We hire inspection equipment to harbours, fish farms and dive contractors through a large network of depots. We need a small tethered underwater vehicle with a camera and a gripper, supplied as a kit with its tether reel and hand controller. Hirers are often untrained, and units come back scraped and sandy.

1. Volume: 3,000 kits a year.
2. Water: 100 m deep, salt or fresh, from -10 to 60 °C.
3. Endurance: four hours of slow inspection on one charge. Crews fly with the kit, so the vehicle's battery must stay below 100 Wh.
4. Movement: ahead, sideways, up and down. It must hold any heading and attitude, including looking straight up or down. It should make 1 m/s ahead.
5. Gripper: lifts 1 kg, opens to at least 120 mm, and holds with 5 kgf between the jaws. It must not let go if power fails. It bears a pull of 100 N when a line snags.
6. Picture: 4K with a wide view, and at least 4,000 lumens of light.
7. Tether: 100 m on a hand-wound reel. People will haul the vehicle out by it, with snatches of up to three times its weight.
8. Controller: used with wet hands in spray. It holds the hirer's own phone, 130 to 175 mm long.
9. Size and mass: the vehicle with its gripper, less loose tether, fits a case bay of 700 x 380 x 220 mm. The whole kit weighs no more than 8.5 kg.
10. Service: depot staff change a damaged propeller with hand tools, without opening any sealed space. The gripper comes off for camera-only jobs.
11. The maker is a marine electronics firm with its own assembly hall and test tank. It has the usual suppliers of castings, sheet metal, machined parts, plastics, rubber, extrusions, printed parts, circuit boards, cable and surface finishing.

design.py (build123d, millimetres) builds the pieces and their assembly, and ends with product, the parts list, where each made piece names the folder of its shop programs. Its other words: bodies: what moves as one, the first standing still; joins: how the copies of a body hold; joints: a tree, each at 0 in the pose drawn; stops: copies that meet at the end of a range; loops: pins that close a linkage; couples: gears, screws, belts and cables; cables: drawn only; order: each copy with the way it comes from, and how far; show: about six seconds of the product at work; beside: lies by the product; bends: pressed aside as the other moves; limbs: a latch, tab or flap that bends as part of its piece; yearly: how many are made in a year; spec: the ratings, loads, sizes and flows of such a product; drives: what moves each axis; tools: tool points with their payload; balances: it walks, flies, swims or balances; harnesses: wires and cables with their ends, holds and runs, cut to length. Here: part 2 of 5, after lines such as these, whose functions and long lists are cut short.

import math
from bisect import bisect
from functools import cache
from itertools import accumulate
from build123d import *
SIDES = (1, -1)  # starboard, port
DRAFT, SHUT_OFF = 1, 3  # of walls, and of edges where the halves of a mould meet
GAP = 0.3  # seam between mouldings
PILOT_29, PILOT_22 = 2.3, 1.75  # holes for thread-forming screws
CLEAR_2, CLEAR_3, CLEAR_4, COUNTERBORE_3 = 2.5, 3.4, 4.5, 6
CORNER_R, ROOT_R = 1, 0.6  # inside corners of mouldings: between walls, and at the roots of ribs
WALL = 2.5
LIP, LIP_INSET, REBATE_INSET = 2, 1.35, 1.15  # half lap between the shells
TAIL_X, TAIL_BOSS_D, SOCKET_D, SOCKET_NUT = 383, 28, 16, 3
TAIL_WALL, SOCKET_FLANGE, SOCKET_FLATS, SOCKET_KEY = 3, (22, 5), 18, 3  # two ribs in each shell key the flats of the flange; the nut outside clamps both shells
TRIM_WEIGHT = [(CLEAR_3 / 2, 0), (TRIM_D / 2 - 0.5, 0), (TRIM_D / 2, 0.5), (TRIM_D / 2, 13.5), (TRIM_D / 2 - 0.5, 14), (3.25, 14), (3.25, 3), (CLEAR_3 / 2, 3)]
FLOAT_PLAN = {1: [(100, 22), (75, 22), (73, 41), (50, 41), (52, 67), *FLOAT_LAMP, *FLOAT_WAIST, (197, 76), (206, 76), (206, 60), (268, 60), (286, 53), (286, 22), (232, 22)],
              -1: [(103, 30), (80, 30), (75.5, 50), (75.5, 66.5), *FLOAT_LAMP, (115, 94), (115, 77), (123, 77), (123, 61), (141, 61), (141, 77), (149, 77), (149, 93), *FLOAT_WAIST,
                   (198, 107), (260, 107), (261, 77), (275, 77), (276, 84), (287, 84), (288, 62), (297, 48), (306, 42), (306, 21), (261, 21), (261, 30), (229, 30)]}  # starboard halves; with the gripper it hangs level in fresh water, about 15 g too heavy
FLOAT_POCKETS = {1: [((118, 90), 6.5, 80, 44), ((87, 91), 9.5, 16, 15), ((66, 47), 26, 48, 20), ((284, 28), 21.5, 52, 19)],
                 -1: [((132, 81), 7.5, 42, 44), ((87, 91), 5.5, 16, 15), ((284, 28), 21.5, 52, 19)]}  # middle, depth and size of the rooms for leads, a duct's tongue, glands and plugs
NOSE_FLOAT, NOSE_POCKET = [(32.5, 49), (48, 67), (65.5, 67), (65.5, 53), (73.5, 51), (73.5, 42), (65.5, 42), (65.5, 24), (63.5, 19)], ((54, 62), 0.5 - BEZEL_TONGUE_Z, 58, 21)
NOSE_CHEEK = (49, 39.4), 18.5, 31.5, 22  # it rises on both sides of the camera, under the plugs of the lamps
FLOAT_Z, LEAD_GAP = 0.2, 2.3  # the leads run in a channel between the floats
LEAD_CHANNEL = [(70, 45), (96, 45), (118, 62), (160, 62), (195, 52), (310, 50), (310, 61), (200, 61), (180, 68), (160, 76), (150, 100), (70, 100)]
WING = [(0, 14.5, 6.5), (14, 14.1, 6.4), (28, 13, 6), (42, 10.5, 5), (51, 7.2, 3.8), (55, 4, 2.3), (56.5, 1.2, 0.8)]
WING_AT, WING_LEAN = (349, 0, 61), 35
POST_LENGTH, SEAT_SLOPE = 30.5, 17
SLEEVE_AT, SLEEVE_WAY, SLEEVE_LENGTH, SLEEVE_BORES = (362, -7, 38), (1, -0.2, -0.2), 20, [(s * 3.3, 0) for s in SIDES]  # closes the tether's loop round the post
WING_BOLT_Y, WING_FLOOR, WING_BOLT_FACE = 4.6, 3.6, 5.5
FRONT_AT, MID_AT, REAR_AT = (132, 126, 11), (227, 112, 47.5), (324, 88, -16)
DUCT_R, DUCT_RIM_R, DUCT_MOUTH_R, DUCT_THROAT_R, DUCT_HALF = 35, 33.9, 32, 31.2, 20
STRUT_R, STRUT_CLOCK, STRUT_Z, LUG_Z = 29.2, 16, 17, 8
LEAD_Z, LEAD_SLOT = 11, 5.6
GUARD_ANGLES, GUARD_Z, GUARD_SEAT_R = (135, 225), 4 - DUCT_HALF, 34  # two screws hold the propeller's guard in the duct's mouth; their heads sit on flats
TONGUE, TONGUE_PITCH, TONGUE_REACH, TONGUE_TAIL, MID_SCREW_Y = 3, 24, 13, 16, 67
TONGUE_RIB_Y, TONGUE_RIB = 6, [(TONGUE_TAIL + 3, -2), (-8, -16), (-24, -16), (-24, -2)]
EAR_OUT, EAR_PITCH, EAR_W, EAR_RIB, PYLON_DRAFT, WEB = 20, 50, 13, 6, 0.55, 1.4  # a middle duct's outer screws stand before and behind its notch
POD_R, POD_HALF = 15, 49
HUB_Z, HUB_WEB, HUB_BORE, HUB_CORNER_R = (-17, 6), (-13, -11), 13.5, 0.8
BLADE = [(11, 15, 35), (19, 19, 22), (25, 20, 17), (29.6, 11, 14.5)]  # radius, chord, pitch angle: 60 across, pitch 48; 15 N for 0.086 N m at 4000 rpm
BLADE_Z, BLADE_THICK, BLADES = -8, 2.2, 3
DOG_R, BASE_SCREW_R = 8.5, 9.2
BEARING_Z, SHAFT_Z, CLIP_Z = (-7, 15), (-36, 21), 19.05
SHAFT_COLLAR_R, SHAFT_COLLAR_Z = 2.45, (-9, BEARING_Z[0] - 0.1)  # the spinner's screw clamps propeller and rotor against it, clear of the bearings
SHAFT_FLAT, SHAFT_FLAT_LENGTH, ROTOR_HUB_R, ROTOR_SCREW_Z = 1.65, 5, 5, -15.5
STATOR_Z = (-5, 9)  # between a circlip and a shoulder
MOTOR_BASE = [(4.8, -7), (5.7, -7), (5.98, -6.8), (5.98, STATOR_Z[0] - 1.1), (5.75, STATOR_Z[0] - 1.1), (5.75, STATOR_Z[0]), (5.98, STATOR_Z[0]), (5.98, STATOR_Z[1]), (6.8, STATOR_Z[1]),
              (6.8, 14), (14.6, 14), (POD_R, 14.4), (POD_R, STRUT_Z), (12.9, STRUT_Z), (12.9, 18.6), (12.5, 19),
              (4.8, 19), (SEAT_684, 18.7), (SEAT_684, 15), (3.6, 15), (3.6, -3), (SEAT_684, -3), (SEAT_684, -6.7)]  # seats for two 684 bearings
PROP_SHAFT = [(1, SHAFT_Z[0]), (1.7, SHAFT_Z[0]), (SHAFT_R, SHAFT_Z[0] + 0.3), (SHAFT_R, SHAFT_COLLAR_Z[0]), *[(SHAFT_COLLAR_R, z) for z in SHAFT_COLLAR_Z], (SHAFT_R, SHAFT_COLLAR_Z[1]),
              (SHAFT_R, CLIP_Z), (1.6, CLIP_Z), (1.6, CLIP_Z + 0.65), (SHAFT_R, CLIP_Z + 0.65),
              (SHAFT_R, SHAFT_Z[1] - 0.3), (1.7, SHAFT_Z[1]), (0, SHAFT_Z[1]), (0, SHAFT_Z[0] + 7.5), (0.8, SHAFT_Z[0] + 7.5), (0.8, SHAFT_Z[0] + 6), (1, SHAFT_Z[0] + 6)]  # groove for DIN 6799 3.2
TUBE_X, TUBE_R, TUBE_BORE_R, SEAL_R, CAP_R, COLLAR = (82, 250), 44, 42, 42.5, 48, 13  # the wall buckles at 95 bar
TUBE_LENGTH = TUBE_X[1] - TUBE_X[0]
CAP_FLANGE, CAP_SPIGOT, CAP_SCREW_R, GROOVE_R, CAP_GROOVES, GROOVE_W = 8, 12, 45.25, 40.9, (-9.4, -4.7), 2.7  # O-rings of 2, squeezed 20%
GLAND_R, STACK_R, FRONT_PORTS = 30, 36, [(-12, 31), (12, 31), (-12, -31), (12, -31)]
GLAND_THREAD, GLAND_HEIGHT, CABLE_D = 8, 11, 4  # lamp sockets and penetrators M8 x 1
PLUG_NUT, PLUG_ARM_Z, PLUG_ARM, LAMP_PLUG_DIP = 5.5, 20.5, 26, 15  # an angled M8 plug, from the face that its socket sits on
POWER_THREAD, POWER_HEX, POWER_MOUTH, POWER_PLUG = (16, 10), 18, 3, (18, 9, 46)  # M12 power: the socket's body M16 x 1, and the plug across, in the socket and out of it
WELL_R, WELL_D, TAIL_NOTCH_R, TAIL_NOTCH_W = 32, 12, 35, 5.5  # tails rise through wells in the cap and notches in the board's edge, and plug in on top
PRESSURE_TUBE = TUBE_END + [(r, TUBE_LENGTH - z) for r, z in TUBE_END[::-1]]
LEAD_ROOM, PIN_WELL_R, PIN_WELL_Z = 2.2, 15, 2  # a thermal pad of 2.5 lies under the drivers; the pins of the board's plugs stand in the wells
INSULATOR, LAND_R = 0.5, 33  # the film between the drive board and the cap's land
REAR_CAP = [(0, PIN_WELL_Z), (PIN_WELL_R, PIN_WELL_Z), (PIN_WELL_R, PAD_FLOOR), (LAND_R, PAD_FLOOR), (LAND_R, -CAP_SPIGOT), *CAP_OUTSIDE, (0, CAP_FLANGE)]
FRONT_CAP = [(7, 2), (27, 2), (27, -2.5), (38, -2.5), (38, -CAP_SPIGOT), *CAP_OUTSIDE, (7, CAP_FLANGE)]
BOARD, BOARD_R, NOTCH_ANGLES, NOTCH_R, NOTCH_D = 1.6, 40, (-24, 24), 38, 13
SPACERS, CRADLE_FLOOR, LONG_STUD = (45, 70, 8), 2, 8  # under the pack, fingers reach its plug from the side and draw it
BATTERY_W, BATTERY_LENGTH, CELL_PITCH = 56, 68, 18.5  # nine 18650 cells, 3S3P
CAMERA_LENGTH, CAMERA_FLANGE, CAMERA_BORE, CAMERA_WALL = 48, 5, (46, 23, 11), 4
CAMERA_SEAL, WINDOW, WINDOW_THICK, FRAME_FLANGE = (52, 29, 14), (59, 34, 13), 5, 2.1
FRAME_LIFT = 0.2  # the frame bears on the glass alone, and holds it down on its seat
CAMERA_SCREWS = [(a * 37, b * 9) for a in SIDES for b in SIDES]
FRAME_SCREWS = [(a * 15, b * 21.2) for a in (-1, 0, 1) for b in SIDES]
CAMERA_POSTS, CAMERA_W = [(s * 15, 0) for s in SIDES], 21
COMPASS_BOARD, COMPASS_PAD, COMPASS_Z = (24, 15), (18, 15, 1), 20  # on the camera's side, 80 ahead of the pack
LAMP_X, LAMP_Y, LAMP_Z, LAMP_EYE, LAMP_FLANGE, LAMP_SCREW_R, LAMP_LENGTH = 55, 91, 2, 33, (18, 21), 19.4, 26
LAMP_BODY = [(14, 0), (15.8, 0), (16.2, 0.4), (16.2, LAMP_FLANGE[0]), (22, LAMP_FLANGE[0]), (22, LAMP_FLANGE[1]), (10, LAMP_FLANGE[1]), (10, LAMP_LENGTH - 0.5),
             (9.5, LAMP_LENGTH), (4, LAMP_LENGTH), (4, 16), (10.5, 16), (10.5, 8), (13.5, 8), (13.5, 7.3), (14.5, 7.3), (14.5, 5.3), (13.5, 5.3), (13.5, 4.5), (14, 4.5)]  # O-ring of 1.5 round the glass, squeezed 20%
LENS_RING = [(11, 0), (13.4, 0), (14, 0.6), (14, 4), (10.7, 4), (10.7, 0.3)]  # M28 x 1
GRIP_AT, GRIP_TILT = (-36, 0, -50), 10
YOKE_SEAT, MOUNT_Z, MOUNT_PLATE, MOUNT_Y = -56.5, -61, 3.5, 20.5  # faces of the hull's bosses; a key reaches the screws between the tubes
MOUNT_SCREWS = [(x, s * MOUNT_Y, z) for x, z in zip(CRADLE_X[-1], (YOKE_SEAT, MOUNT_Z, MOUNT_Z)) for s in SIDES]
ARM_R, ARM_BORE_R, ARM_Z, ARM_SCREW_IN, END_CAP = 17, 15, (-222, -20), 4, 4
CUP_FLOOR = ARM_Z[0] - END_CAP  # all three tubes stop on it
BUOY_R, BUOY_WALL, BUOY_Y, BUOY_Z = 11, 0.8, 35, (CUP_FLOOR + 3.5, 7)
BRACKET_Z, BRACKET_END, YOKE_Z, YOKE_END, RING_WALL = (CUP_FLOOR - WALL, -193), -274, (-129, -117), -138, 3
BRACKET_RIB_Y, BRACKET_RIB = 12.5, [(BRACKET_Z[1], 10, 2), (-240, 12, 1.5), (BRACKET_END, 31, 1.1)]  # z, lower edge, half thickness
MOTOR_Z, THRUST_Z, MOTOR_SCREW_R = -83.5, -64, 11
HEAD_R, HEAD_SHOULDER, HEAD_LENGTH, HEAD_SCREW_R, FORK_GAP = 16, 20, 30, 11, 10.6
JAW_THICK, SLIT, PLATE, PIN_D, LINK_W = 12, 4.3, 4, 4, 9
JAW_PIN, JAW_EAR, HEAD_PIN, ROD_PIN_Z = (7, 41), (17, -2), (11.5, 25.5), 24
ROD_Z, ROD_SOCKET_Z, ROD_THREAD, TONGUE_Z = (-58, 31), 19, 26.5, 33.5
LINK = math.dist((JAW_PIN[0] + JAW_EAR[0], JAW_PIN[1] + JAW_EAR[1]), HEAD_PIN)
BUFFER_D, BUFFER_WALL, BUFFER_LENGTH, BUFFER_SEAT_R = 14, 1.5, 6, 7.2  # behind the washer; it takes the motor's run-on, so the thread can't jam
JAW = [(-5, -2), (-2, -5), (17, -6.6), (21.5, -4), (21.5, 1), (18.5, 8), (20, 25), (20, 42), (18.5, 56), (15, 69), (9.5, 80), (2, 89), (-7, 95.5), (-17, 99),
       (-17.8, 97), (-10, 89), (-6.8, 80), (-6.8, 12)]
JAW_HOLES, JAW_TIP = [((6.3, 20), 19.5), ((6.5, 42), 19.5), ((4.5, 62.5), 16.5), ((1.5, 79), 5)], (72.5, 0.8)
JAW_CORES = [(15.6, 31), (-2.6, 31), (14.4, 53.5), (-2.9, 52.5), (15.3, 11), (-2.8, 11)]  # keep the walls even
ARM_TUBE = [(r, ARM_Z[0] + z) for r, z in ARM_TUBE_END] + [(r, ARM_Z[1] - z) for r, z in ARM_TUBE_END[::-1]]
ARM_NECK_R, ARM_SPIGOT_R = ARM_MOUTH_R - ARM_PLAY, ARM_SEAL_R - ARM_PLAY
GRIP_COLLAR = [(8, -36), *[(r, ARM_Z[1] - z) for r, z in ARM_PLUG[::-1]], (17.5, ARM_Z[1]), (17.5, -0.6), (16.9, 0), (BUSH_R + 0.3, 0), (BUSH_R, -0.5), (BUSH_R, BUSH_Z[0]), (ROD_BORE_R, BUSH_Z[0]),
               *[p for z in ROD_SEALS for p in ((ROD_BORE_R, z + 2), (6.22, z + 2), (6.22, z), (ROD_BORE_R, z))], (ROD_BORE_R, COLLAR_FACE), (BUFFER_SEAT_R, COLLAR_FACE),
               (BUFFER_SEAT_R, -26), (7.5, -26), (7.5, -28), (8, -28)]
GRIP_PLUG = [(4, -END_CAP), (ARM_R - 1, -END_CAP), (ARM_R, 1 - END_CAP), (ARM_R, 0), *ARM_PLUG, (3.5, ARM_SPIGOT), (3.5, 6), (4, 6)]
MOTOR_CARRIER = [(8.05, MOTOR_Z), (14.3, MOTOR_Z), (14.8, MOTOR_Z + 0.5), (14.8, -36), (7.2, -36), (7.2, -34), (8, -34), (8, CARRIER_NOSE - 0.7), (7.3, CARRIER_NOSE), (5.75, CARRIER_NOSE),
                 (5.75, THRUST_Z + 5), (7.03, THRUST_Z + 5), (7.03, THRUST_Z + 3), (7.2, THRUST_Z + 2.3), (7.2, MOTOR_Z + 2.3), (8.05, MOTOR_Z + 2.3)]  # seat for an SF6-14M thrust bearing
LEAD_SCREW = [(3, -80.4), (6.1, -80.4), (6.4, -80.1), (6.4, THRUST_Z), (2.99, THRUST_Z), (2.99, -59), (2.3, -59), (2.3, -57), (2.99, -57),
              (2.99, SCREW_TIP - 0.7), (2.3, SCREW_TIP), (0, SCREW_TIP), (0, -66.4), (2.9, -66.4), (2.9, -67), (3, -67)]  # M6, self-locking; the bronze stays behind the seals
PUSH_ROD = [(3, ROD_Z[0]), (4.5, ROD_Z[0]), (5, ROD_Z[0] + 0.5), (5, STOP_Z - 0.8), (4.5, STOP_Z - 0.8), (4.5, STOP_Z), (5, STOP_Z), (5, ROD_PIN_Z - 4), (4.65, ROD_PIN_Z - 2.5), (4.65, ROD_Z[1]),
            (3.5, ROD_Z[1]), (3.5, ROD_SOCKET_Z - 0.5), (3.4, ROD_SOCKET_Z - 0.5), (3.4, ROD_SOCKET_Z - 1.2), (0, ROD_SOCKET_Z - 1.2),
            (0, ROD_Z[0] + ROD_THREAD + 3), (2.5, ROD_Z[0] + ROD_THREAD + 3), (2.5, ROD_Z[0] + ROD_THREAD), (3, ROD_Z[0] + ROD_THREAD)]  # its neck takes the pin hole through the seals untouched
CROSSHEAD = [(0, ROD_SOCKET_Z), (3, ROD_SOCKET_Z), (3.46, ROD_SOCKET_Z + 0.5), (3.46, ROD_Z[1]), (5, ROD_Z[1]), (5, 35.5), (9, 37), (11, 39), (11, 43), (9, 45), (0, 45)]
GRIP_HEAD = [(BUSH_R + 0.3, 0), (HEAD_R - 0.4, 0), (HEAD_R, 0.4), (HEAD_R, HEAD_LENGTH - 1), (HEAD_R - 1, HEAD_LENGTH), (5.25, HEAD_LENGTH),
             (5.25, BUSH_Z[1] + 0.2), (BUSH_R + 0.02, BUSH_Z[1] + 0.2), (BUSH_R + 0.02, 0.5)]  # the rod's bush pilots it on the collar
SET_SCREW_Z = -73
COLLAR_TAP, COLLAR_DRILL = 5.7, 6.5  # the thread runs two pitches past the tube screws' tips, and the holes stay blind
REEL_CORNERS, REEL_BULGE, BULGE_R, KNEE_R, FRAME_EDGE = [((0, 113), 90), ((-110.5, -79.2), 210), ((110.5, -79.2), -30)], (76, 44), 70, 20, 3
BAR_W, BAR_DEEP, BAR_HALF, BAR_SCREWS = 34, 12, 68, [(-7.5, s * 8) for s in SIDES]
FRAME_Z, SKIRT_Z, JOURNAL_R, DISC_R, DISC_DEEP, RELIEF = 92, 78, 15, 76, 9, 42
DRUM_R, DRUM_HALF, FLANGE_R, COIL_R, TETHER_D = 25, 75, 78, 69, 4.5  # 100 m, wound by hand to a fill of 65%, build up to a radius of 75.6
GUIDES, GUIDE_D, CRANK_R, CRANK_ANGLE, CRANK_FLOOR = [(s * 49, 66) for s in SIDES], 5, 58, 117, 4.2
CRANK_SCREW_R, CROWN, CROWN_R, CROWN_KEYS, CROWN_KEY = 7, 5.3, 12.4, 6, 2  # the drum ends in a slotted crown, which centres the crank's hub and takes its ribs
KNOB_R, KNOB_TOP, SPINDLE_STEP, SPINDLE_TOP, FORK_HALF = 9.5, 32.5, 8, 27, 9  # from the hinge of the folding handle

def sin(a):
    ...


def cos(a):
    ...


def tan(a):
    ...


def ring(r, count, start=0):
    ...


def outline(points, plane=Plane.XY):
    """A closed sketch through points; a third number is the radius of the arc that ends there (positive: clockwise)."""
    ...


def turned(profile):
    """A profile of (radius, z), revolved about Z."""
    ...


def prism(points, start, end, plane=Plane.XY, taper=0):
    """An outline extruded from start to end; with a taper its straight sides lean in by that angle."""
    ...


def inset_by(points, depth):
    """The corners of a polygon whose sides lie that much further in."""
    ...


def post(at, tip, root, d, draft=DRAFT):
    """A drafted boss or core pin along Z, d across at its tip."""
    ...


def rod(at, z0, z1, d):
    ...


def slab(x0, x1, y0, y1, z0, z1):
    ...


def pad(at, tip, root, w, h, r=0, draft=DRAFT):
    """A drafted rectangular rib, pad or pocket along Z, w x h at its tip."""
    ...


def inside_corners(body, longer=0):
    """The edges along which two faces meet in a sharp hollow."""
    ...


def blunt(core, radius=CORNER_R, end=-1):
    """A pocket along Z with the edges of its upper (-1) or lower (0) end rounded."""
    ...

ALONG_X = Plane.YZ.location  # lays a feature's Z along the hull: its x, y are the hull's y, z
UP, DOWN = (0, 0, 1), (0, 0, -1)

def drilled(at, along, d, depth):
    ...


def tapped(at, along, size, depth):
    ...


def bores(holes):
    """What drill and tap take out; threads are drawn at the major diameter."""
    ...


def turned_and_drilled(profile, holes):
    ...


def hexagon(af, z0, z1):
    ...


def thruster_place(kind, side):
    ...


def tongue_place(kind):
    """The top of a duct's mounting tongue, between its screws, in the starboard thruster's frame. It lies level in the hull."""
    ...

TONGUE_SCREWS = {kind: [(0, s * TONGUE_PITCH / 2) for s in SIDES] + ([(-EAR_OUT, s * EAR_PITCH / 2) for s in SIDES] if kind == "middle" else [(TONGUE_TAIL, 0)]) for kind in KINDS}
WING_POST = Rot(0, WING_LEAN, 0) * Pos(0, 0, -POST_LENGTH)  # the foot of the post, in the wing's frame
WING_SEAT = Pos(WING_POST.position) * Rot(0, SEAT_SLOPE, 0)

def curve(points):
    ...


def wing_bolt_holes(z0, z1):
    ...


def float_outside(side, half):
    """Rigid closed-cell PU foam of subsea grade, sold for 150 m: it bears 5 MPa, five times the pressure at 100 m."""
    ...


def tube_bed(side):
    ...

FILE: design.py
def float_pockets(side, pockets):
    return [pad((x, s * y), side * depth, -side, w, h, 4, SHUT_OFF + DRAFT) for (x, y), depth, w, h in pockets for s in SIDES]


def float_inside(side):
    channels = [prism([(x, s * y) for x, y in LEAD_CHANNEL], -side * 0.5, side * LEAD_GAP, taper=4) for s in SIDES]
    return tube_bed(side) + [*float_pockets(side, FLOAT_POCKETS[side]), *channels]


def camera_bed():
    w, h, r = CAMERA_BORE
    half = w / 2 + CAMERA_WALL + 0.6
    bed = ALONG_X * pad((0, 0), 20, 80, 2 * half - 0.2, h + 2 * CAMERA_WALL + 2, r + CAMERA_WALL, 0)
    return bed + [pad((50, 0), -3, 1, 64, 2 * half), *float_pockets(-1, [NOSE_POCKET])]


def foam_float(outside, inside):
    with BuildPart() as block:
        add(outside)
        add(inside, mode=Mode.SUBTRACT)
    return block.part


def make_upper_float():
    return foam_float(float_outside(1, FLOAT_PLAN[1]), float_inside(1))


def make_lower_float():
    return foam_float(float_outside(-1, FLOAT_PLAN[-1]), float_inside(-1))


def make_nose_float():
    (x, y), top, w, h = NOSE_CHEEK
    with BuildPart() as block:
        add(float_outside(-1, NOSE_FLOAT))
        add(camera_bed(), mode=Mode.SUBTRACT)
        add([pad((x, s * y), top, -FLOAT_Z, w, h, 4) for s in SIDES])
    return block.part


def make_trim_weight():
    return turned(TRIM_WEIGHT)


def wing_half(side):
    wires = []
    for y, chord, thick in [(-y, c, t) for y, c, t in WING[:0:-1]] + WING:
        arch = [Vector(chord * cos(a) * (1 - 0.04 * sin(a)), y, side * thick * sin(a)) for a in range(0, 181, 20)]
        wires.append(Wire([curve(arch), Edge.make_line(arch[-1], arch[0])]))
    return Solid.make_loft(wires)


def wing_dish(side):
    with BuildPart(mode=Mode.PRIVATE) as dish:
        for z, chord, span in ((-0.5, 12.2, 49), (3.4, 6, 30)):
            with BuildSketch(Plane.XY.offset(side * z)):
                Ellipse(chord, span)
        loft(ruled=True)
    return dish.part


def wing_outside():
    with BuildPart(mode=Mode.PRIVATE) as wing:
        for place, chord, width in ((WING_SEAT * Pos(-0.5, 0, -0.5), 16, 17.5), (WING_SEAT * Pos(0, 0, 1.2), 15.2, 17), (WING_POST * Pos(0, 0, 4.5) * Rot(0, -18, 0), 12.5, 15),
                                    (WING_POST * Pos(0, 0, 10) * Rot(0, -22, 0), 9.8, 13), (WING_POST * Pos(0, 0, 19) * Rot(0, -28, 0), 10, 12.5),
                                    (WING_POST * Pos(0, 0, POST_LENGTH - 1) * Rot(0, -WING_LEAN, 0), 11.5, 14)):
            with BuildSketch(Plane(place)):
                Ellipse(chord, width)
        loft()
        split(bisect_by=Plane(WING_SEAT))
        add(wing_half(-1))
    return wing.part


def wing_inside():
    ribs = [WING_POST * pad((0, 2 * k * WING_BOLT_Y), WING_FLOOR + 2.8, WING_FLOOR - 1, 6, 1.9) for k in (-1, 0, 1)]  # keep the nuts from turning
    ribs.append(WING_POST * pad((7, 0), WING_FLOOR + 1.2, WING_FLOOR - 1, 5.2, 24))  # thickens the floor where the seat rises
    return wing_dish(-1) + (WING_POST * pad((0, 0), WING_FLOOR, POST_LENGTH + 8, 12, 19, 5) - ribs) + wing_bolt_holes(-4, WING_FLOOR + 1)


def wing_foot_cores():
    return [WING_POST * pad((0, s * 12), 3, -4, 8, 2, 0.9) for s in SIDES]


def make_wing():
    with BuildPart() as wing:
        add(wing_outside())
        add([wing_inside(), *wing_foot_cores()], mode=Mode.SUBTRACT)
    return wing.part


def make_wing_cap():
    with BuildPart() as cap:
        add(wing_half(1))
        add(wing_dish(1), mode=Mode.SUBTRACT)
    return cap.part


# ================================================================ thrusters
STRUTS = ring(STRUT_R, 3, STRUT_CLOCK)
BASE_HOLES = [*ring(BASE_SCREW_R, 2, 90), (BASE_SCREW_R, 0)]  # two screws, and the stator's peg


def duct_holes(kind, side):
    starts = [Plane(tongue_place(kind) * Pos(*at, -TONGUE)) for at in TONGUE_SCREWS[kind]]
    guard = [drilled((DUCT_R * cos(a), DUCT_R * sin(a), GUARD_Z), (-cos(a), -sin(a), 0), CLEAR_3, 4) for a in GUARD_ANGLES]
    return guard + [drilled(*[(v.X, side * v.Y, v.Z) for v in (start.origin, start.z_dir)], CLEAR_3, TONGUE + 0.2) for start in starts]


def middle_pylon():
    """The leg of a middle duct, a three-cornered tube: it closes the notch in the upper shell, and stands on the tongue and two ribbed ears."""
    low, top, ear = LIP + GAP, LIP + GAP + TONGUE, MID_SCREW_Y + EAR_OUT
    section = [(MID_SCREW_Y - 5, low), (99.6, low), (97.8, 11), (93.3, 20.5), (90.2, 22.2), (95, 10.5), (95.5, top), (MID_SCREW_Y - 5, top)]
    gusset = [(MID_SCREW_Y + 1, top - 1), (97, top - 1), (96, 11), (93, 19.5), (82, 32)]
    brace = [(ear - EAR_W / 2 - 4, top - 1), (ear - EAR_W / 2 + 1, top - 1), (ear - EAR_W / 2 + 1, top + EAR_RIB - 2), (90.4, 23.4), (88.2, 25)]
    channel = [(ear + s * y, z) for s in SIDES for y, z in ((EAR_W / 2, low), (EAR_W / 2, top + EAR_RIB), (EAR_W / 2 - TONGUE, top + EAR_RIB), (EAR_W / 2 - TONGUE, top))[::s]]
    return [thruster_place("middle", 1).inverse() * prism(shape, MID_AT[0], MID_AT[0] + s * half, Plane.YZ, PYLON_DRAFT)
            for shape, half in ((section, DUCT_HALF - 0.2), (gusset, 1), (brace, DUCT_HALF - 1), (channel, EAR_PITCH / 2 + 4)) for s in SIDES]


def duct(kind, side):
    """A duct as it leaves the mould."""
    with BuildPart(mode=Mode.PRIVATE) as ring_duct:
        add(turned([(0, -DUCT_HALF), (DUCT_RIM_R - 0.6, -DUCT_HALF), (DUCT_RIM_R, 0.6 - DUCT_HALF), (DUCT_R, 0, -260),
                    (DUCT_RIM_R, DUCT_HALF - 0.6, -260), (DUCT_RIM_R - 0.6, DUCT_HALF), (0, DUCT_HALF)]))
        if kind == "middle":
            add(middle_pylon())
        else:
            edge = [(-24, TONGUE_PITCH / 2 + 7), (4, TONGUE_PITCH / 2 + 5), (TONGUE_TAIL + 2, TONGUE_RIB_Y + 2), (TONGUE_TAIL + 4.5, 4)]
            add(tongue_place(kind) * prism([(x, -y) for x, y in edge] + edge[::-1], -TONGUE, 0))
            add([pad((50, s * TONGUE_RIB_Y), -DUCT_HALF, DUCT_HALF, 60, 1.9, draft=0.55) & tongue_place(kind) * prism(TONGUE_RIB, -10, 10, Plane.XZ) for s in SIDES])
        add(turned([(0, -DUCT_HALF), (DUCT_MOUTH_R + 0.5, -DUCT_HALF), (DUCT_MOUTH_R, 0.6 - DUCT_HALF), (DUCT_THROAT_R, LUG_Z),
                    (DUCT_MOUTH_R, DUCT_HALF - 0.6), (DUCT_MOUTH_R + 0.5, DUCT_HALF), (0, DUCT_HALF)]), mode=Mode.SUBTRACT)
        add(pad((DUCT_THROAT_R + 1, 0), LEAD_Z - LEAD_SLOT / 2, DUCT_HALF + 1, 7, LEAD_SLOT), mode=Mode.SUBTRACT)
        if side < 0:
            mirror(about=Plane.XZ, mode=Mode.REPLACE)
        with PolarLocations(0, 3, STRUT_CLOCK):
            add(post((STRUT_R, 0), STRUT_Z, LUG_Z, 5.2) + pad((STRUT_R + 1.7, 0), STRUT_Z, LUG_Z, 3, 4.8))
        add([post(at, LUG_Z - 1, STRUT_Z + 1, PILOT_22 - 0.1, 0.55) for at in STRUTS], mode=Mode.SUBTRACT)
    return ring_duct.part


def drilled_duct(kind, side=1):
    with BuildPart() as piece:
        add(duct(kind, side))
        add(bores(duct_holes(kind, side)), mode=Mode.SUBTRACT)
        add([Rot(0, 0, a) * ALONG_X * rod((0, GUARD_Z), GUARD_SEAT_R, DUCT_R + 1, COUNTERBORE_3) for a in GUARD_ANGLES], mode=Mode.SUBTRACT)
    return piece.part


def make_front_duct():
    return drilled_duct("front")


def make_rear_duct():
    return drilled_duct("rear")


def make_starboard_duct():
    return drilled_duct("middle")


def make_port_duct():
    return drilled_duct("middle", -1)


def cone_profile(inset, base):
    return [(0, base), (POD_R - inset, base), (1 - inset / 4, POD_HALF - 1.7 * inset, -50), (0, POD_HALF - 1.7 * inset)]


def make_pod_cone():
    with BuildPart() as cone:
        add(turned(cone_profile(0, STRUT_Z)))
        add(turned([(22.5, STRUT_Z), (22.9, STRUT_Z + 3.8), (23.7, STRUT_Z + 3.8), (24.1, STRUT_Z)]))  # keeps fingers off the propeller
        with PolarLocations(0, 3, STRUT_CLOCK):
            add(pad((19.6, 0), STRUT_Z + 4, STRUT_Z, 14.2, 2.2))
            add(pad((STRUT_R - 1.2, 0), STRUT_Z + 2.2, STRUT_Z, 6.6, 4.6, 2.2))
        add(turned(cone_profile(2, STRUT_Z + 2)) + post((0, 0), STRUT_Z + 2, STRUT_Z - 1, 2 * POD_R - 4)
            - [post(at, STRUT_Z + 2.2, POD_HALF, 4.4) for at in ring(BASE_SCREW_R, 2, 90)], mode=Mode.SUBTRACT)
        add([post(at, STRUT_Z + 11, STRUT_Z, PILOT_22 - 0.1, 0.55) for at in ring(BASE_SCREW_R, 2, 90)], mode=Mode.SUBTRACT)
        add([rod(at, STRUT_Z - 1, STRUT_Z + 3, CLEAR_2) for at in STRUTS], mode=Mode.SUBTRACT)
    return cone.part


def make_motor_base():
    with BuildPart() as base:
        revolve(outline(MOTOR_BASE, Plane.XZ), Axis.Z)
        add([rod(at, 13, 20, CLEAR_2) for at in BASE_HOLES], mode=Mode.SUBTRACT)
    return base.part


def make_propeller_shaft():
    with BuildPart() as shaft:
        revolve(outline(PROP_SHAFT, Plane.XZ), Axis.Z)
        add(slab(SHAFT_FLAT, 3, -3, 3, ROTOR_SCREW_Z - SHAFT_FLAT_LENGTH / 2, ROTOR_SCREW_Z + SHAFT_FLAT_LENGTH / 2), mode=Mode.SUBTRACT)  # flat for the rotor's set screw
    return shaft.part


def blade_plane(radius, angle, hand):
    return Plane((radius, 0, BLADE_Z), x_dir=(0, cos(angle), hand * sin(angle)), z_dir=(1, 0, 0))


def under_blade(hand, beyond):
    """The room between a blade's chords and the end of the hub."""
    wires = []
    for radius, chord, angle in [*BLADE, (BLADE[-1][0] + 2, *BLADE[-1][1:])]:
        ends = [blade_plane(radius, angle, hand).from_local_coords((s * (chord / 2 + beyond), 0)) for s in SIDES]
        wires.append(Wire.make_polygon([*ends, *[Vector(p.X, p.Y + math.copysign((p.Z - HUB_Z[0]) * tan(4), p.Y), HUB_Z[0] - 1) for p in ends[::-1]]]))
    return Solid.make_loft(wires, ruled=True)


def propeller(hand):
    with BuildPart(mode=Mode.PRIVATE) as blade:
        for radius, chord, angle in BLADE:
            with BuildSketch(blade_plane(radius, angle, hand)):
                Polygon(*[(way * u * chord / 2, way * v * BLADE_THICK / 2) for way in SIDES for u, v in ((1, 0), (0.9, 0.58), (0, 1), (-0.9, 0.58))], align=None)
        loft(ruled=True)
    with BuildPart() as prop:
        add(turned([(0, HUB_Z[0]), (POD_R, HUB_Z[0]), (POD_R - 0.35, HUB_Z[1]), (0, HUB_Z[1])]))
        with PolarLocations(0, BLADES):
            add(blade.part)
            add(under_blade(hand, -0.12) & post((0, 0), HUB_Z[0], 0, 2 * POD_R + 0.3))  # root, drafted the other way
        fillet(inside_corners(prop.part, 4).filter_by(lambda edge: abs((edge % 0.5).Z) < 0.8), ROOT_R)  # along both faces of each blade
        add([blunt(post((0, 0), HUB_WEB[1], HUB_Z[1] + 1, 2 * HUB_BORE - 0.4), HUB_CORNER_R, 0), blunt(post((0, 0), HUB_WEB[0], HUB_Z[0] - 1, 2 * HUB_BORE - 0.4), HUB_CORNER_R),
             rod((0, 0), HUB_WEB[0], HUB_WEB[1], 2 * ROTOR_HUB_R + 0.2)], mode=Mode.SUBTRACT)
        add([post(at, HUB_WEB[1] + 1.8, HUB_WEB[1], 2.8) for at in ring(DOG_R, 2)])  # dogs that the rotor drives
    return prop.part


def make_right_hand_propeller():
    return propeller(1)


def make_left_hand_propeller():
    return propeller(-1)


def spinner_profile(inset, rim):
    return [(0, rim), (POD_R - 0.1 - inset, rim), (11.6 - inset, -40 + inset / 2, 130), (3 - inset / 4, inset - POD_HALF, 14 - inset), (0, inset - POD_HALF)]


def make_spinner():
    seat = SHAFT_Z[0] - 0.5  # clear of the shaft, so that the screw clamps the propeller
    with BuildPart() as spinner:
        add(turned(spinner_profile(0, HUB_Z[0])))
        add(post((0, 0), HUB_Z[0] + 2.5, HUB_Z[0], 2 * HUB_BORE - 0.55))
        add(turned(spinner_profile(2.8, HUB_Z[0] + 3)) - post((0, 0), seat, -POD_HALF, 7.6), mode=Mode.SUBTRACT)
        add([post((0, 0), seat - 3, -POD_HALF - 1, 4.3), rod((0, 0), seat - 4, seat + 1, CLEAR_2)], mode=Mode.SUBTRACT)
    return spinner.part


def make_propeller_guard():
    """A ring midway between hub and duct, on two feet that fit the duct's mouth. Its gaps are too narrow for a finger."""
    low, high = GUARD_Z - 2.8, GUARD_Z + 2.8
    lean = (DUCT_MOUTH_R - DUCT_THROAT_R) / (LUG_Z + DUCT_HALF - 0.6)
    seat = turned([(0, low), *[(DUCT_MOUTH_R - 0.05 - (z + DUCT_HALF - 0.6) * lean, z) for z in (low, high)], (0, high)])
    with BuildPart() as guard:
        add(turned([(22, low), (22.6, -23), (23.4, -23), (24, low), (23.4, -15), (22.6, -15)]))
        add([Rot(0, 0, a) * (pad((28, 0), high, low, 10.2, 5.6) & seat) for a in GUARD_ANGLES])
        add(bores([drilled((DUCT_MOUTH_R * cos(a), DUCT_MOUTH_R * sin(a), GUARD_Z), (-cos(a), -sin(a), 0), PILOT_29, 7.7) for a in GUARD_ANGLES]), mode=Mode.SUBTRACT)
    return guard.part


def make_stator():
    low, high = STATOR_Z
    with BuildPart() as stator:
        add(turned([(6, low), (10, low), (10.5, low + 0.5), (10.5, high - 1), (10, high), (6, high)]))  # windings in epoxy
        with BuildSketch(Plane.XY.offset(low + 0.8)):
            Circle(11)
            Circle(10, mode=Mode.SUBTRACT)
            with PolarLocations(11, 12):
                Rectangle(3, 1.2, mode=Mode.SUBTRACT)
        extrude(amount=12)
        add(slab(7.2, 10, -2.5, 2.5, 8, LEAD_Z + 2.5) + slab(7.2, 14, -2.5, 2.5, LEAD_Z - 2.4, LEAD_Z + 2.5))  # potted lead outlet
        add(rod(BASE_HOLES[2], LEAD_Z, STRUT_Z, CLEAR_2 - 0.1))  # peg: it takes the torque, and turns the lead to the duct's slot
    return stator.part


def make_rotor():
    with BuildPart() as rotor:
        add(turned([(2, -18), (ROTOR_HUB_R, -18), (ROTOR_HUB_R, HUB_WEB[1]), (13.2 - HUB_CORNER_R, HUB_WEB[1]), (13.2, HUB_WEB[1] + HUB_CORNER_R), (13.2, 7.5), (12.4, 7.5), (12.4, SHAFT_COLLAR_Z[0]), (2, SHAFT_COLLAR_Z[0])]))
        with BuildSketch(Plane.XY.offset(-4.5)):
            with PolarLocations(11.95, 14):
                Rectangle(1.3, 4)
        extrude(amount=12)  # magnets
        add([ALONG_X * rod((0, ROTOR_SCREW_Z), 0, ROTOR_HUB_R, 3), *[rod(at, -12, -8, 3.2) for at in ring(DOG_R, 2)]], mode=Mode.SUBTRACT)
    return rotor.part


# ================================================================ pressure housing, camera and lamps
GLAND_ANGLES, GLAND_OF = [22.5 + 45 * k for k in range(8)], {1: 0, 3: 1, 4: 2, 2: 3, 6: 4, "tether": 5, "gripper": 6, 5: 7}
CAP_SCREWS, GLANDS, STACK_POSTS = ring(CAP_SCREW_R, 6), ring(GLAND_R, 8, GLAND_ANGLES[0]), ring(STACK_R, 4)
NOTCHES = [(NOTCH_R * cos(a), NOTCH_R * sin(a)) for a in NOTCH_ANGLES]
WELLS, POWER_PORTS = ring(WELL_R, 8, GLAND_ANGLES[0]), [GLANDS[GLAND_OF[n]] for n in range(1, 7)]
TUBE_HOLES = [tapped((*at, z), way, 3, 7) for z, way in ((0, UP), (TUBE_LENGTH, DOWN)) for at in CAP_SCREWS]
CAP_HOLES = [drilled((*at, CAP_FLANGE), DOWN, CLEAR_3, CAP_FLANGE + 0.2) for at in CAP_SCREWS]
REAR_CAP_HOLES = [*CAP_HOLES, *[drilled((*at, -CAP_SPIGOT), UP, WELL_D, 6) for at in WELLS],
                  *[tapped((*at, CAP_FLANGE), DOWN, *((POWER_THREAD[0], POWER_THREAD[1] + 1.5) if at in POWER_PORTS else (8, GLAND_THREAD + 2.5))) for at in GLANDS],
                  *[tapped((*at, -CAP_SPIGOT), UP, 3, 7) for at in STACK_POSTS], tapped((0, -CAP_R, CAP_FLANGE / 2), (0, 1, 0), 4, 9)]
FRONT_CAP_HOLES = [*CAP_HOLES, *[tapped((*at, CAP_FLANGE), DOWN, 8, 13) for at in FRONT_PORTS], *[tapped((*at, CAP_FLANGE), DOWN, 3, 7) for at in CAMERA_SCREWS + CAMERA_POSTS]]
RING_HOLES = [drilled((*at, 0), UP, 1.5, 2.5) for at in ring(12.1, 2)]  # for a pin spanner
LAMP_HOLES = [drilled((*at, LAMP_FLANGE[1]), DOWN, CLEAR_3, 3.2) for at in ring(LAMP_SCREW_R, 2)]


def make_pressure_tube():
    return turned_and_drilled(PRESSURE_TUBE, TUBE_HOLES)


def make_rear_cap():
    return turned_and_drilled(REAR_CAP, REAR_CAP_HOLES)


def make_front_cap():
    return turned_and_drilled(FRONT_CAP, FRONT_CAP_HOLES)


def round_board(notches):
    with BuildPart() as board:
        with BuildSketch():
            Circle(BOARD_R)
            for spots, d in ((STACK_POSTS, 3.2), (notches, NOTCH_D)):
                for at in spots:
                    with Locations(at):
                        Circle(d / 2, mode=Mode.SUBTRACT)
        extrude(amount=BOARD)
    return board.part


def make_drive_board():
    with BuildPart() as board:
        add(round_board([]))
        with BuildSketch():
            with PolarLocations(BOARD_R, len(GLAND_ANGLES), GLAND_ANGLES[0]):
                SlotOverall(2 * (BOARD_R - TAIL_NOTCH_R), TAIL_NOTCH_W)
        extrude(amount=BOARD, mode=Mode.SUBTRACT)
    return board.part


def make_board_insulator():
    """It covers the cap's land and overhangs its inner edge."""
    with BuildPart() as film:
        add(sleeve(2 * LAND_R - 4, 2 * TUBE_BORE_R - 1, INSULATOR))
        add([rod(at, 0, INSULATOR, d) for spots, d in ((STACK_POSTS, 3.2), (WELLS, WELL_D)) for at in spots], mode=Mode.SUBTRACT)
    return film.part


def make_compass_board():
    return pad((0, 0), 0, BOARD, *COMPASS_BOARD, draft=0)


def make_compass_pad():
    w, h, thick = COMPASS_PAD
    return pad((0, 0), 0, thick, w, h, 1, 0)


def make_control_board():
    return round_board(NOTCHES)


def make_thermal_pad():
    return sleeve(2 * PIN_WELL_R + 1, 51, 2.5)

def make_battery_cradle():
    with BuildPart() as cradle:
        add(post((0, 0), 0, -CRADLE_FLOOR, 2 * TUBE_BORE_R - 1))
        add(pad((0, 0), 8, 0, BATTERY_W + 3.6, BATTERY_W + 3.6, 11))
        add(pad((0, 0), 0, 9, BATTERY_W + 0.3, BATTERY_W + 0.3, 9.4), mode=Mode.SUBTRACT)
        fillet(inside_corners(cradle.part), CORNER_R)
        add([rod((0, 0), -3, 1, 44), *[rod(at, -3, 1, CLEAR_3) for at in STACK_POSTS], *[post(at, -3, 9, NOTCH_D - 4.5) for at in NOTCHES]], mode=Mode.SUBTRACT)
    return cradle.part


def make_battery():
    with BuildPart() as pack:
        with BuildSketch():
            with GridLocations(CELL_PITCH, CELL_PITCH, 3, 3):
                Circle(BATTERY_W / 2 - CELL_PITCH)
            Rectangle(2 * CELL_PITCH + 8, 2 * CELL_PITCH + 8)
        extrude(amount=BATTERY_LENGTH)
        fillet(pack.edges().filter_by(Plane.XY), CORNER_R)  # the shrink sleeve rounds its ends
    return pack.part


def make_battery_pad():
    return pad((0, 0), 0, 3, BATTERY_W - 2, BATTERY_W - 2, 9, 0)  # squeezed by a third


def camera_waist():
    """What the two side cores take out between the flanges."""
    w, h, r = CAMERA_BORE
    barrel = pad((0, 0), CAMERA_LENGTH, 0, w + 2 * CAMERA_WALL, h + 2 * CAMERA_WALL, r + CAMERA_WALL, 0.55)
    low, high = CAMERA_FLANGE, CAMERA_LENGTH - CAMERA_FLANGE
    with BuildPart(mode=Mode.PRIVATE) as waist:
        add(prism([(-40, low + 0.4), (40, low - 0.4), (40, high + 0.4), (-40, high - 0.4)], -70, 70, Plane.YZ))
        add(barrel, mode=Mode.SUBTRACT)
        fillet([edge for face in waist.faces() for root in face.inner_wires() for edge in root.edges()], CAMERA_WALL / 2)
        split(bisect_by=Plane.XZ, keep=Keep.BOTTOM)
        mirror(about=Plane.XZ)
    return waist.part


def make_camera_housing():
    w, h, r = CAMERA_SEAL
    with BuildPart() as housing:
        add([pad((0, 0), 0, 24, 82, 46, 16), pad((0, 0), CAMERA_LENGTH, 24, 66, 50, 14)])
        add([camera_waist(), pad((0, 0), CAMERA_LENGTH, 0, *CAMERA_BORE, 0.55)], mode=Mode.SUBTRACT)
        with BuildSketch(Plane.XY, Plane.XY.offset(CAMERA_LENGTH - 1.2)):
            RectangleRounded(w + 2, h + 2, r + 1)
            RectangleRounded(w - 2, h - 2, r - 1, mode=Mode.SUBTRACT)
        extrude(amount=1.2, mode=Mode.SUBTRACT)  # O-rings of 1.5, squeezed 20%
        fillet(inside_corners(housing.part), ROOT_R / 2)
        add([*[rod(at, 0, 6, CLEAR_3) for at in CAMERA_SCREWS], *[rod(at, CAMERA_LENGTH - 6, CAMERA_LENGTH, PILOT_22) for at in FRAME_SCREWS]], mode=Mode.SUBTRACT)
    return housing.part


def make_camera_seal():
    w, h, r = CAMERA_SEAL
    with BuildPart() as seal:
        with BuildSketch(mode=Mode.PRIVATE) as groove:
            RectangleRounded(w, h, r)
        with BuildSketch(Plane((0, h / 2, 0), z_dir=(1, 0, 0))):
            Circle(0.75)
        sweep(path=groove.wire())
    return seal.part


def make_camera_window():
    return pad((0, 0), 0, WINDOW_THICK, *WINDOW, 0)


def make_window_frame():
    w, h, r = WINDOW
    with BuildPart() as frame:
        add([pad((0, 0), FRAME_FLANGE, FRAME_LIFT, 66, 50, 14), pad((0, 0), WINDOW_THICK + 2, FRAME_LIFT, w + 3.5, h + 3.5, r + 1.7)])
        add([pad((0, 0), WINDOW_THICK, 0, w + 0.3, h + 0.3, r), pad((0, 0), 8, 0, w - 7, h - 8, 9), *[rod(at, 0, 3, CLEAR_2) for at in FRAME_SCREWS]], mode=Mode.SUBTRACT)
    return frame.part


def make_camera():
    with BuildPart() as camera:
        add([pad((0, 0), 0, 26, CAMERA_W, CAMERA_W, 2, 0), pad((0, 0), 0, BOARD, 38, 8, 3, 0)])
        add(turned([(0, 26), (7, 26), (7, 33), (8.5, 33), (8.5, 37), (6.5, 37), (0, 39, -12)]))
        add([rod(at, 0, BOARD, 3.2) for at in CAMERA_POSTS], mode=Mode.SUBTRACT)
    return camera.part


def bulkhead_fitting(nose, bore):
    with BuildPart() as fitting:
        add([rod((0, 0), -GLAND_THREAD, nose, 8), hexagon(11, 0, 5)])
        if bore:
            add(rod((0, 0), -GLAND_THREAD, nose, bore), mode=Mode.SUBTRACT)
    return fitting.part


def make_penetrator():
    return bulkhead_fitting(GLAND_HEIGHT, CABLE_D + 0.1)


def make_depth_sensor():
    return bulkhead_fitting(9, 0)


def make_relief_valve():
    return bulkhead_fitting(8, 0)


def make_thruster_socket():
    d, length = POWER_THREAD
    with BuildPart() as socket_body:
        add([rod((0, 0), -length, 0, d), hexagon(POWER_HEX, 0, POWER_MOUTH)])
        add(rod((0, 0), POWER_MOUTH - POWER_PLUG[1], POWER_MOUTH, 12), mode=Mode.SUBTRACT)
    return socket_body.part


def make_thruster_plug():
    d, inside, out = POWER_PLUG
    with BuildPart() as plug:
        add(turned([(0, -inside), (5.5, -inside), (6, 0.5 - inside), (6, 0.5), (d / 2, 0.5), (d / 2, 12), (7.5, 13), (7.5, 30), (5, 35), (3.5, out), (0, out)]))
        add([rod(at, 1.5, 11, 1.2) for at in ring(d / 2 + 0.2, 16)], mode=Mode.SUBTRACT)  # knurl
    return plug.part


def make_lamp_socket():
    with BuildPart() as socket_body:
        add(bulkhead_fitting(GLAND_HEIGHT, 0))
        add(rod((0, 0), 4, GLAND_HEIGHT, 5.6), mode=Mode.SUBTRACT)
    return socket_body.part


def make_lead_plug():
    with BuildPart() as plug:
        add(turned([(4, PLUG_NUT), (5.5, PLUG_NUT), (5.5, 14), (4.8, 15), (4.8, PLUG_ARM_Z + 4), (3.8, PLUG_ARM_Z + 5), (0, PLUG_ARM_Z + 5), (0, 4.5), (2.75, 4.5), (2.75, GLAND_HEIGHT), (4, GLAND_HEIGHT)]))
        add(Pos(0, 0, PLUG_ARM_Z) * ALONG_X * turned([(0, 0), (4.4, 0), (4.4, 16), (3.2, PLUG_ARM), (0, PLUG_ARM)]))
        add([rod(at, PLUG_NUT + 1, 13, 1) for at in ring(5.7, 14)], mode=Mode.SUBTRACT)  # knurl
    return plug.part


def make_accessory_socket():
    """It comes through the belly from inside; its lead leaves at a right angle."""
    with BuildPart() as socket_body:
        add([rod((0, 0), -14, GLAND_HEIGHT, 8), hexagon(11, -5, 0), ALONG_X * rod((0, -10.5), -7, 0, 6)])
        add(rod((0, 0), 4, GLAND_HEIGHT, 5.6), mode=Mode.SUBTRACT)
    return socket_body.part


def panel_nut(d, af, height):
    with BuildPart() as nut:
        add(hexagon(af, 0, height))
        add(rod((0, 0), 0, height, d), mode=Mode.SUBTRACT)
    return nut.part


def make_lamp_body():
    return turned_and_drilled(LAMP_BODY, LAMP_HOLES)


def make_lens_ring():
    return turned_and_drilled(LENS_RING, RING_HOLES)


def make_lamp_glass():
    return turned([(0, 0), (13.3, 0), (13.3, 3.6), (12.9, 4), (0, 4)])


def make_lamp_led():
    return turned([(0, 16), (10.3, 16), (10.3, 8.5), (9.7, 8.5), (5, 13.5), (0, 13.5)])  # COB on its metal board, with reflector


def make_tether_socket():
    """It lies in the tail from inside, so that its nut never has to pass the lead."""
    r, back = SOCKET_FLANGE[0] / 2, -TAIL_WALL - SOCKET_FLANGE[1]
    with BuildPart() as socket_body:
        add(turned([(0, -22), (6, -22), (6, back), (r, back), (r, -TAIL_WALL), (SOCKET_D / 2, -TAIL_WALL), (SOCKET_D / 2, SOCKET_NUT), (7, SOCKET_NUT),
                    (7, SOCKET_NUT + 9), (4.6, SOCKET_NUT + 9), (4.6, SOCKET_NUT + 1), (0, SOCKET_NUT + 1)]))
        add([slab(s * SOCKET_FLATS / 2, s * (r + 1), -r, r, back, -TAIL_WALL) for s in SIDES], mode=Mode.SUBTRACT)
    return socket_body.part


def make_tether_plug():
    with BuildPart() as plug:
        add(turned([(7, 2.5), (9, 2.5), (9, 16), (7.5, 19), (0, 19), (0, 4), (4.5, 4), (4.5, 11), (7, 11)]))
        add([rod(at, 5, 14, 1.2) for at in ring(9.2, 18)], mode=Mode.SUBTRACT)  # knurl
    return plug.part


def make_loop_sleeve():
    with BuildPart() as twin:
        add([*[rod(at, 0, SLEEVE_LENGTH, 7.6) for at in SLEEVE_BORES], rod(SLEEVE_BORES[1], SLEEVE_LENGTH - 0.5, SLEEVE_LENGTH + 10, 8.4)])  # the stopper is crimped onto the plug's leg
        add([rod(at, 0, SLEEVE_LENGTH + 10, TETHER_D) for at in SLEEVE_BORES], mode=Mode.SUBTRACT)
    return twin.part


def make_plug_boot():
    with BuildPart() as boot:
        add(turned([(0, 19), (7.5, 19), (7.5, 32), (5.5, 35), (4, 46), (0, 46)]))
        add([Pos(0, 0, z) * sleeve(d, 16, 1) for z, d in ((23, 14), (26, 14), (29, 14), (37, 8), (40, 7.5), (43, 7))], mode=Mode.SUBTRACT)  # ribs
    return boot.part


# ================================================================ gripper
ACROSS = Plane.YZ.location  # lays a flat piece into the plane of the jaws
GRIPPER = Plane(GRIP_AT, x_dir=(sin(GRIP_TILT), 0, cos(GRIP_TILT)), z_dir=(-cos(GRIP_TILT), 0, sin(GRIP_TILT))).location
ARM_SCREW_Z = (ARM_Z[1] - ARM_SCREW_IN, ARM_Z[0] + ARM_SCREW_IN)
MOTOR_SCREWS = ring(MOTOR_SCREW_R, 2, 45)
ARM_HOLES = [drilled((s * ARM_R, 0, z), (-s, 0, 0), CLEAR_3, 3) for z in ARM_SCREW_Z for s in SIDES]
COLLAR_HOLES = [*[{**tapped((s * ARM_NECK_R, 0, ARM_SCREW_Z[0]), (-s, 0, 0), 3, COLLAR_TAP), "depth": COLLAR_DRILL} for s in SIDES],
                *[tapped((s * HEAD_SCREW_R, 0, 0), DOWN, 3, 7) for s in SIDES]]
PLUG_HOLES = [tapped((s * ARM_NECK_R, 0, ARM_SCREW_IN), (-s, 0, 0), 3, 7) for s in SIDES]
CARRIER_HOLES = [hole for at in MOTOR_SCREWS for hole in (drilled((*at, MOTOR_Z), UP, CLEAR_3, 12),)]
HEAD_HOLES = [drilled((JAW_THICK / 2, s * HEAD_PIN[0], HEAD_PIN[1]), (-1, 0, 0), PIN_D, JAW_THICK + 0.5) for s in SIDES]
ROD_HOLES = [drilled((5, 0, ROD_PIN_Z), (-1, 0, 0), 3, 10.5)]
SCREW_HOLES = [tapped((6.4, 0, SET_SCREW_Z), (-1, 0, 0), 3, 4.6)]
MOTOR_SEAT, HEAD_SEAT = MOTOR_Z + 10, 8


def make_gripper_tube():
    return turned_and_drilled(ARM_TUBE, ARM_HOLES)


def make_gripper_collar():
    return turned_and_drilled(GRIP_COLLAR, COLLAR_HOLES)


def make_gripper_end_cap():
    return turned_and_drilled(GRIP_PLUG, PLUG_HOLES)


def make_motor_carrier():
    with BuildPart() as carrier:
        add(turned_and_drilled(MOTOR_CARRIER, CARRIER_HOLES))
        add([rod(at, MOTOR_SEAT, -36, COUNTERBORE_3) for at in MOTOR_SCREWS], mode=Mode.SUBTRACT)
    return carrier.part


def make_lead_screw():
    return turned_and_drilled(LEAD_SCREW, SCREW_HOLES)


def make_push_rod():
    return turned_and_drilled(PUSH_ROD, ROD_HOLES)


def make_stop_buffer():
    with BuildPart() as buffer:
        with BuildSketch():
            Circle(BUFFER_D / 2)
            Circle(BUFFER_D / 2 - BUFFER_WALL, mode=Mode.SUBTRACT)
        extrude(amount=BUFFER_LENGTH)
    return buffer.part


def make_gripper_head():
    with BuildPart() as head:
        add(turned(GRIP_HEAD))
        add([slab(-SLIT / 2, SLIT / 2, -20, 20, HEAD_SHOULDER, HEAD_LENGTH), slab(-20, 20, -FORK_GAP / 2, FORK_GAP / 2, HEAD_SHOULDER, HEAD_LENGTH),
             *[slab(s * JAW_THICK / 2, s * 20, -20, 20, HEAD_SHOULDER, HEAD_LENGTH) for s in SIDES]], mode=Mode.SUBTRACT)
        with Locations([(*at, HEAD_SHOULDER) for at in ring(HEAD_SCREW_R, 2)]):
            CounterBoreHole(CLEAR_3 / 2, COUNTERBORE_3 / 2, HEAD_SHOULDER - HEAD_SEAT)
        add(bores(HEAD_HOLES), mode=Mode.SUBTRACT)
    return head.part


def jaw_slot(root=-8):
    return Plane.XZ.location * pad((8, 0), -6.5, -root, 40, SLIT, draft=0.55)


def make_jaw():
    with BuildPart() as jaw:
        add([prism(JAW, 0, s * JAW_THICK / 2, taper=DRAFT) for s in SIDES])
        add([post(at, 0, s * JAW_THICK / 2, d) for at, d in JAW_HOLES + [(at, 3) for at in JAW_CORES] for s in SIDES], mode=Mode.SUBTRACT)
        add([jaw_slot(), pad((0, JAW_TIP[0] + 20), JAW_TIP[1], -JAW_THICK, 60, 40), *[rod(at, -JAW_THICK, JAW_THICK, PIN_D) for at in ((0, 0), JAW_EAR)]], mode=Mode.SUBTRACT)  # the tips pass each other
    return jaw.part


CROSSHEAD_HOLES = [drilled((3.5, 0, ROD_PIN_Z), (-1, 0, 0), 3, 7.5), *[drilled((PLATE / 2, s * JAW_PIN[0], JAW_PIN[1]), (-1, 0, 0), PIN_D + 0.1, PLATE + 0.5) for s in SIDES]]
LINK_HOLES = [drilled((x, 0, PLATE), DOWN, PIN_D + 0.1, PLATE + 0.5) for x in (0, LINK)]


def make_crosshead():
    with BuildPart() as crosshead:
        revolve(outline(CROSSHEAD, Plane.XZ), Axis.Z)
        add([slab(s * PLATE / 2, s * 12, -12, 12, TONGUE_Z, 46) for s in SIDES], mode=Mode.SUBTRACT)
        add(bores(CROSSHEAD_HOLES), mode=Mode.SUBTRACT)
    return crosshead.part


def make_link():
    with BuildPart() as link:
        with BuildSketch(Plane((LINK / 2, 0, 0))):
            SlotCenterToCenter(LINK, LINK_W)
        extrude(amount=PLATE)
        add(bores(LINK_HOLES), mode=Mode.SUBTRACT)
    return link.part


TUBES = [((0, 0), ARM_R), *[((0, s * BUOY_Y), BUOY_R) for s in SIDES]]


def three_rings(back, front):
    return pad((0, 0), back, front, RING_WALL, 2 * BUOY_Y) + [post(at, back, front, 2 * (r + RING_WALL - (front - back) * tan(DRAFT))) for at, r in TUBES]


def yoke_bores():
    back, front = YOKE_Z
    return [Pos(at) * turned([(0, back), (r + 0.7, back), (r + 0.2, back + 0.8), (r + 0.12, (back + front) / 2), (r + 0.2, front - 0.8), (r + 0.7, front), (0, front)]) for at, r in TUBES]


def level(seat, z):
    """The gripper's x, at its z, of a plane that lies level in the hull."""
    return (seat - GRIP_AT[2] - z * sin(GRIP_TILT)) / cos(GRIP_TILT)


def over_seat(seat):
    return prism([(level(seat, 0), 0), (level(seat, -300), -300), (90, -300), (90, 0)], -80, 80, Plane.XZ)


def mount_plate(seat, *ends):
    """A plate under the hull's bosses, between two ends of z and half width."""
    with BuildPart(mode=Mode.PRIVATE) as plate:
        loft([outline([(level(seat - depth, z), s * half) for depth, s in ((0, 1), (MOUNT_PLATE, 1), (MOUNT_PLATE, -1), (0, -1))], Plane.XY.offset(z)) for z, half in ends], ruled=True)
    return plate.part


def mount_holes(seat):
    starts = [Plane(GRIPPER.inverse() * Pos(at)) for at in MOUNT_SCREWS if at[2] == seat]
    return [drilled(start.origin, -start.z_dir, CLEAR_3, MOUNT_PLATE + 0.2) for start in starts]


def yoke_moulding():
    """Its middle ring is open where the arm lies close under the hull."""
    with BuildPart(mode=Mode.PRIVATE) as yoke:
        add([three_rings(*YOKE_Z), mount_plate(YOKE_SEAT, (YOKE_Z[1], BUOY_Y), (YOKE_END, MOUNT_Y + 5))])
        add([*yoke_bores(), over_seat(YOKE_SEAT), pad((ARM_R, 0), YOKE_Z[1] + 1, YOKE_END - 1, 20, 25)], mode=Mode.SUBTRACT)
    return yoke.part


def make_gripper_yoke():
    with BuildPart() as yoke:
        add(yoke_moulding())
        add(bores(mount_holes(YOKE_SEAT)), mode=Mode.SUBTRACT)
    return yoke.part


CUP_R = ARM_R + RING_WALL - (BRACKET_Z[1] - ARM_SCREW_Z[1]) * tan(DRAFT)  # under the end cap's screws, which also hold and clock the arm


def bracket_holes():
    z = ARM_SCREW_Z[1]
    return [*mount_holes(MOUNT_Z), drilled((level(MOUNT_Z, z) + 1, 0, z), (-1, 0, 0), 7, MOUNT_PLATE + 2), *[drilled((s * CUP_R, 0, z), (-s, 0, 0), 3.2, RING_WALL) for s in SIDES]]


def cup_bores():
    back, front = BRACKET_Z
    return [Pos(at) * turned([(0, back), (r - 6, back), (r - 5.9, CUP_FLOOR), (r + 0.08 - CORNER_R, CUP_FLOOR), (r + 0.08, CUP_FLOOR + CORNER_R, -CORNER_R),
                              (r + 0.38, front - 0.8), (r + 0.9, front), (0, front)]) for at, r in TUBES]


def bracket_moulding():
    with BuildPart(mode=Mode.PRIVATE) as bracket:
        add(mount_plate(MOUNT_Z, (BRACKET_Z[1], MOUNT_Y + 7), (BRACKET_END, MOUNT_Y + 5)))
        for y in (BRACKET_RIB_Y, -BRACKET_RIB_Y):
            loft([outline([(x, y + s * half) for x, s in ((level(MOUNT_Z - 1, z), 1), (edge, 1), (edge, -1), (level(MOUNT_Z - 1, z), -1))], Plane.XY.offset(z))
                  for z, edge, half in BRACKET_RIB], ruled=True)
        add(three_rings(*BRACKET_Z))
        fillet(inside_corners(bracket.part, 30), ROOT_R)
        add(cup_bores(), mode=Mode.SUBTRACT)
    return bracket.part


def make_gripper_bracket():
    with BuildPart() as bracket:
        add(bracket_moulding())
        add(bores(bracket_holes()), mode=Mode.SUBTRACT)
    return bracket.part


def make_buoyancy_tube():
    return turned([(BUOY_R - BUOY_WALL, BUOY_Z[0]), (BUOY_R, BUOY_Z[0]), (BUOY_R, BUOY_Z[1]), (BUOY_R - BUOY_WALL, BUOY_Z[1])])


def make_tube_end():
    return turned([(7.9, -7), (10, -7), (10.07, 0), (BUOY_R, 0), (8, 3.5, -4), (0, 3.5), (0, 0.8), (7, 0.8), (7.75, 0)])


# ================================================================ reel
CORNERS = [Pos(at) * Rot(0, 0, angle) for at, angle in REEL_CORNERS]
FRAME_WELLS = [tuple((corner * Pos(at)).position)[:2] for corner in CORNERS for at in BAR_SCREWS]
COVER_SCREWS, CRANK_SCREWS = ring(DISC_R - 9.5, 3, 90), ring(CRANK_SCREW_R, 3)
HANDLE = Rot(0, 0, CRANK_ANGLE) * Pos(CRANK_R, 0, FRAME_Z + DISC_DEEP + KNOB_R)  # its hinge: x outward, y along the bolt
FORK_HOLES = [drilled((HANDLE * Pos(0, FORK_HALF + 0.1)).position, -Plane(HANDLE).y_dir, 4.1, 2 * FORK_HALF + 1)]
SPINDLE_HOLES = [drilled((0, 5, 0), (0, -1, 0), 4.1, 10.5)]


def frame_brim(body):
    """The edges of the frame's face: those across its three corners, and those along its sides."""
    edges = body.faces().sort_by(Axis.Z)[-1].edges()
    knees = [edges.sort_by_distance(corner.position)[0] for corner in CORNERS]
    return knees, [edge for edge in edges if edge not in knees]


def frame_plan(inset, z):
    flats = [[tuple((corner * Pos(0, s * BAR_W / 2)).position)[:2] for s in (-1, 1)] for corner in CORNERS]
    plan = [*flats[0], (-REEL_BULGE[0], REEL_BULGE[1]), *flats[1], *flats[2], REEL_BULGE]
    with BuildSketch(Plane.XY.offset(z), mode=Mode.PRIVATE) as foot:
        Polygon(*inset_by(plan, inset), align=None)
        fillet(foot.vertices().filter_by_position(Axis.Y, 0, 2 * REEL_BULGE[1]), BULGE_R - inset)
    return foot.sketch


def frame_body(inset):
    with BuildPart(mode=Mode.PRIVATE) as body:
        extrude(frame_plan(inset, BAR_HALF - bool(inset)), FRAME_Z - inset - BAR_HALF + bool(inset), taper=DRAFT)
        fillet(frame_brim(body.part)[0], KNEE_R - inset)
        fillet(frame_brim(body.part)[1], inset / 2 or FRAME_EDGE)
    return body.part


def reel_frame_outside():
    with BuildPart(mode=Mode.PRIVATE) as frame:
        add(frame_body(0))
        add([*[post(at, BAR_HALF + WALL, FRAME_Z, 6) + rod(at, BAR_HALF - 1, FRAME_Z, CLEAR_3) for at in FRAME_WELLS],
             post((0, 0), FRAME_Z - 11, FRAME_Z + 1, 2 * JOURNAL_R + 0.6, 0.55), *[rod(at, FRAME_Z - 3, FRAME_Z + 1, GUIDE_D + 0.3) for at in GUIDES],
             *[post(at, FRAME_Z - 10, FRAME_Z + 1, PILOT_29 - 0.1, 0.55) for at in COVER_SCREWS]], mode=Mode.SUBTRACT)
    return frame.part
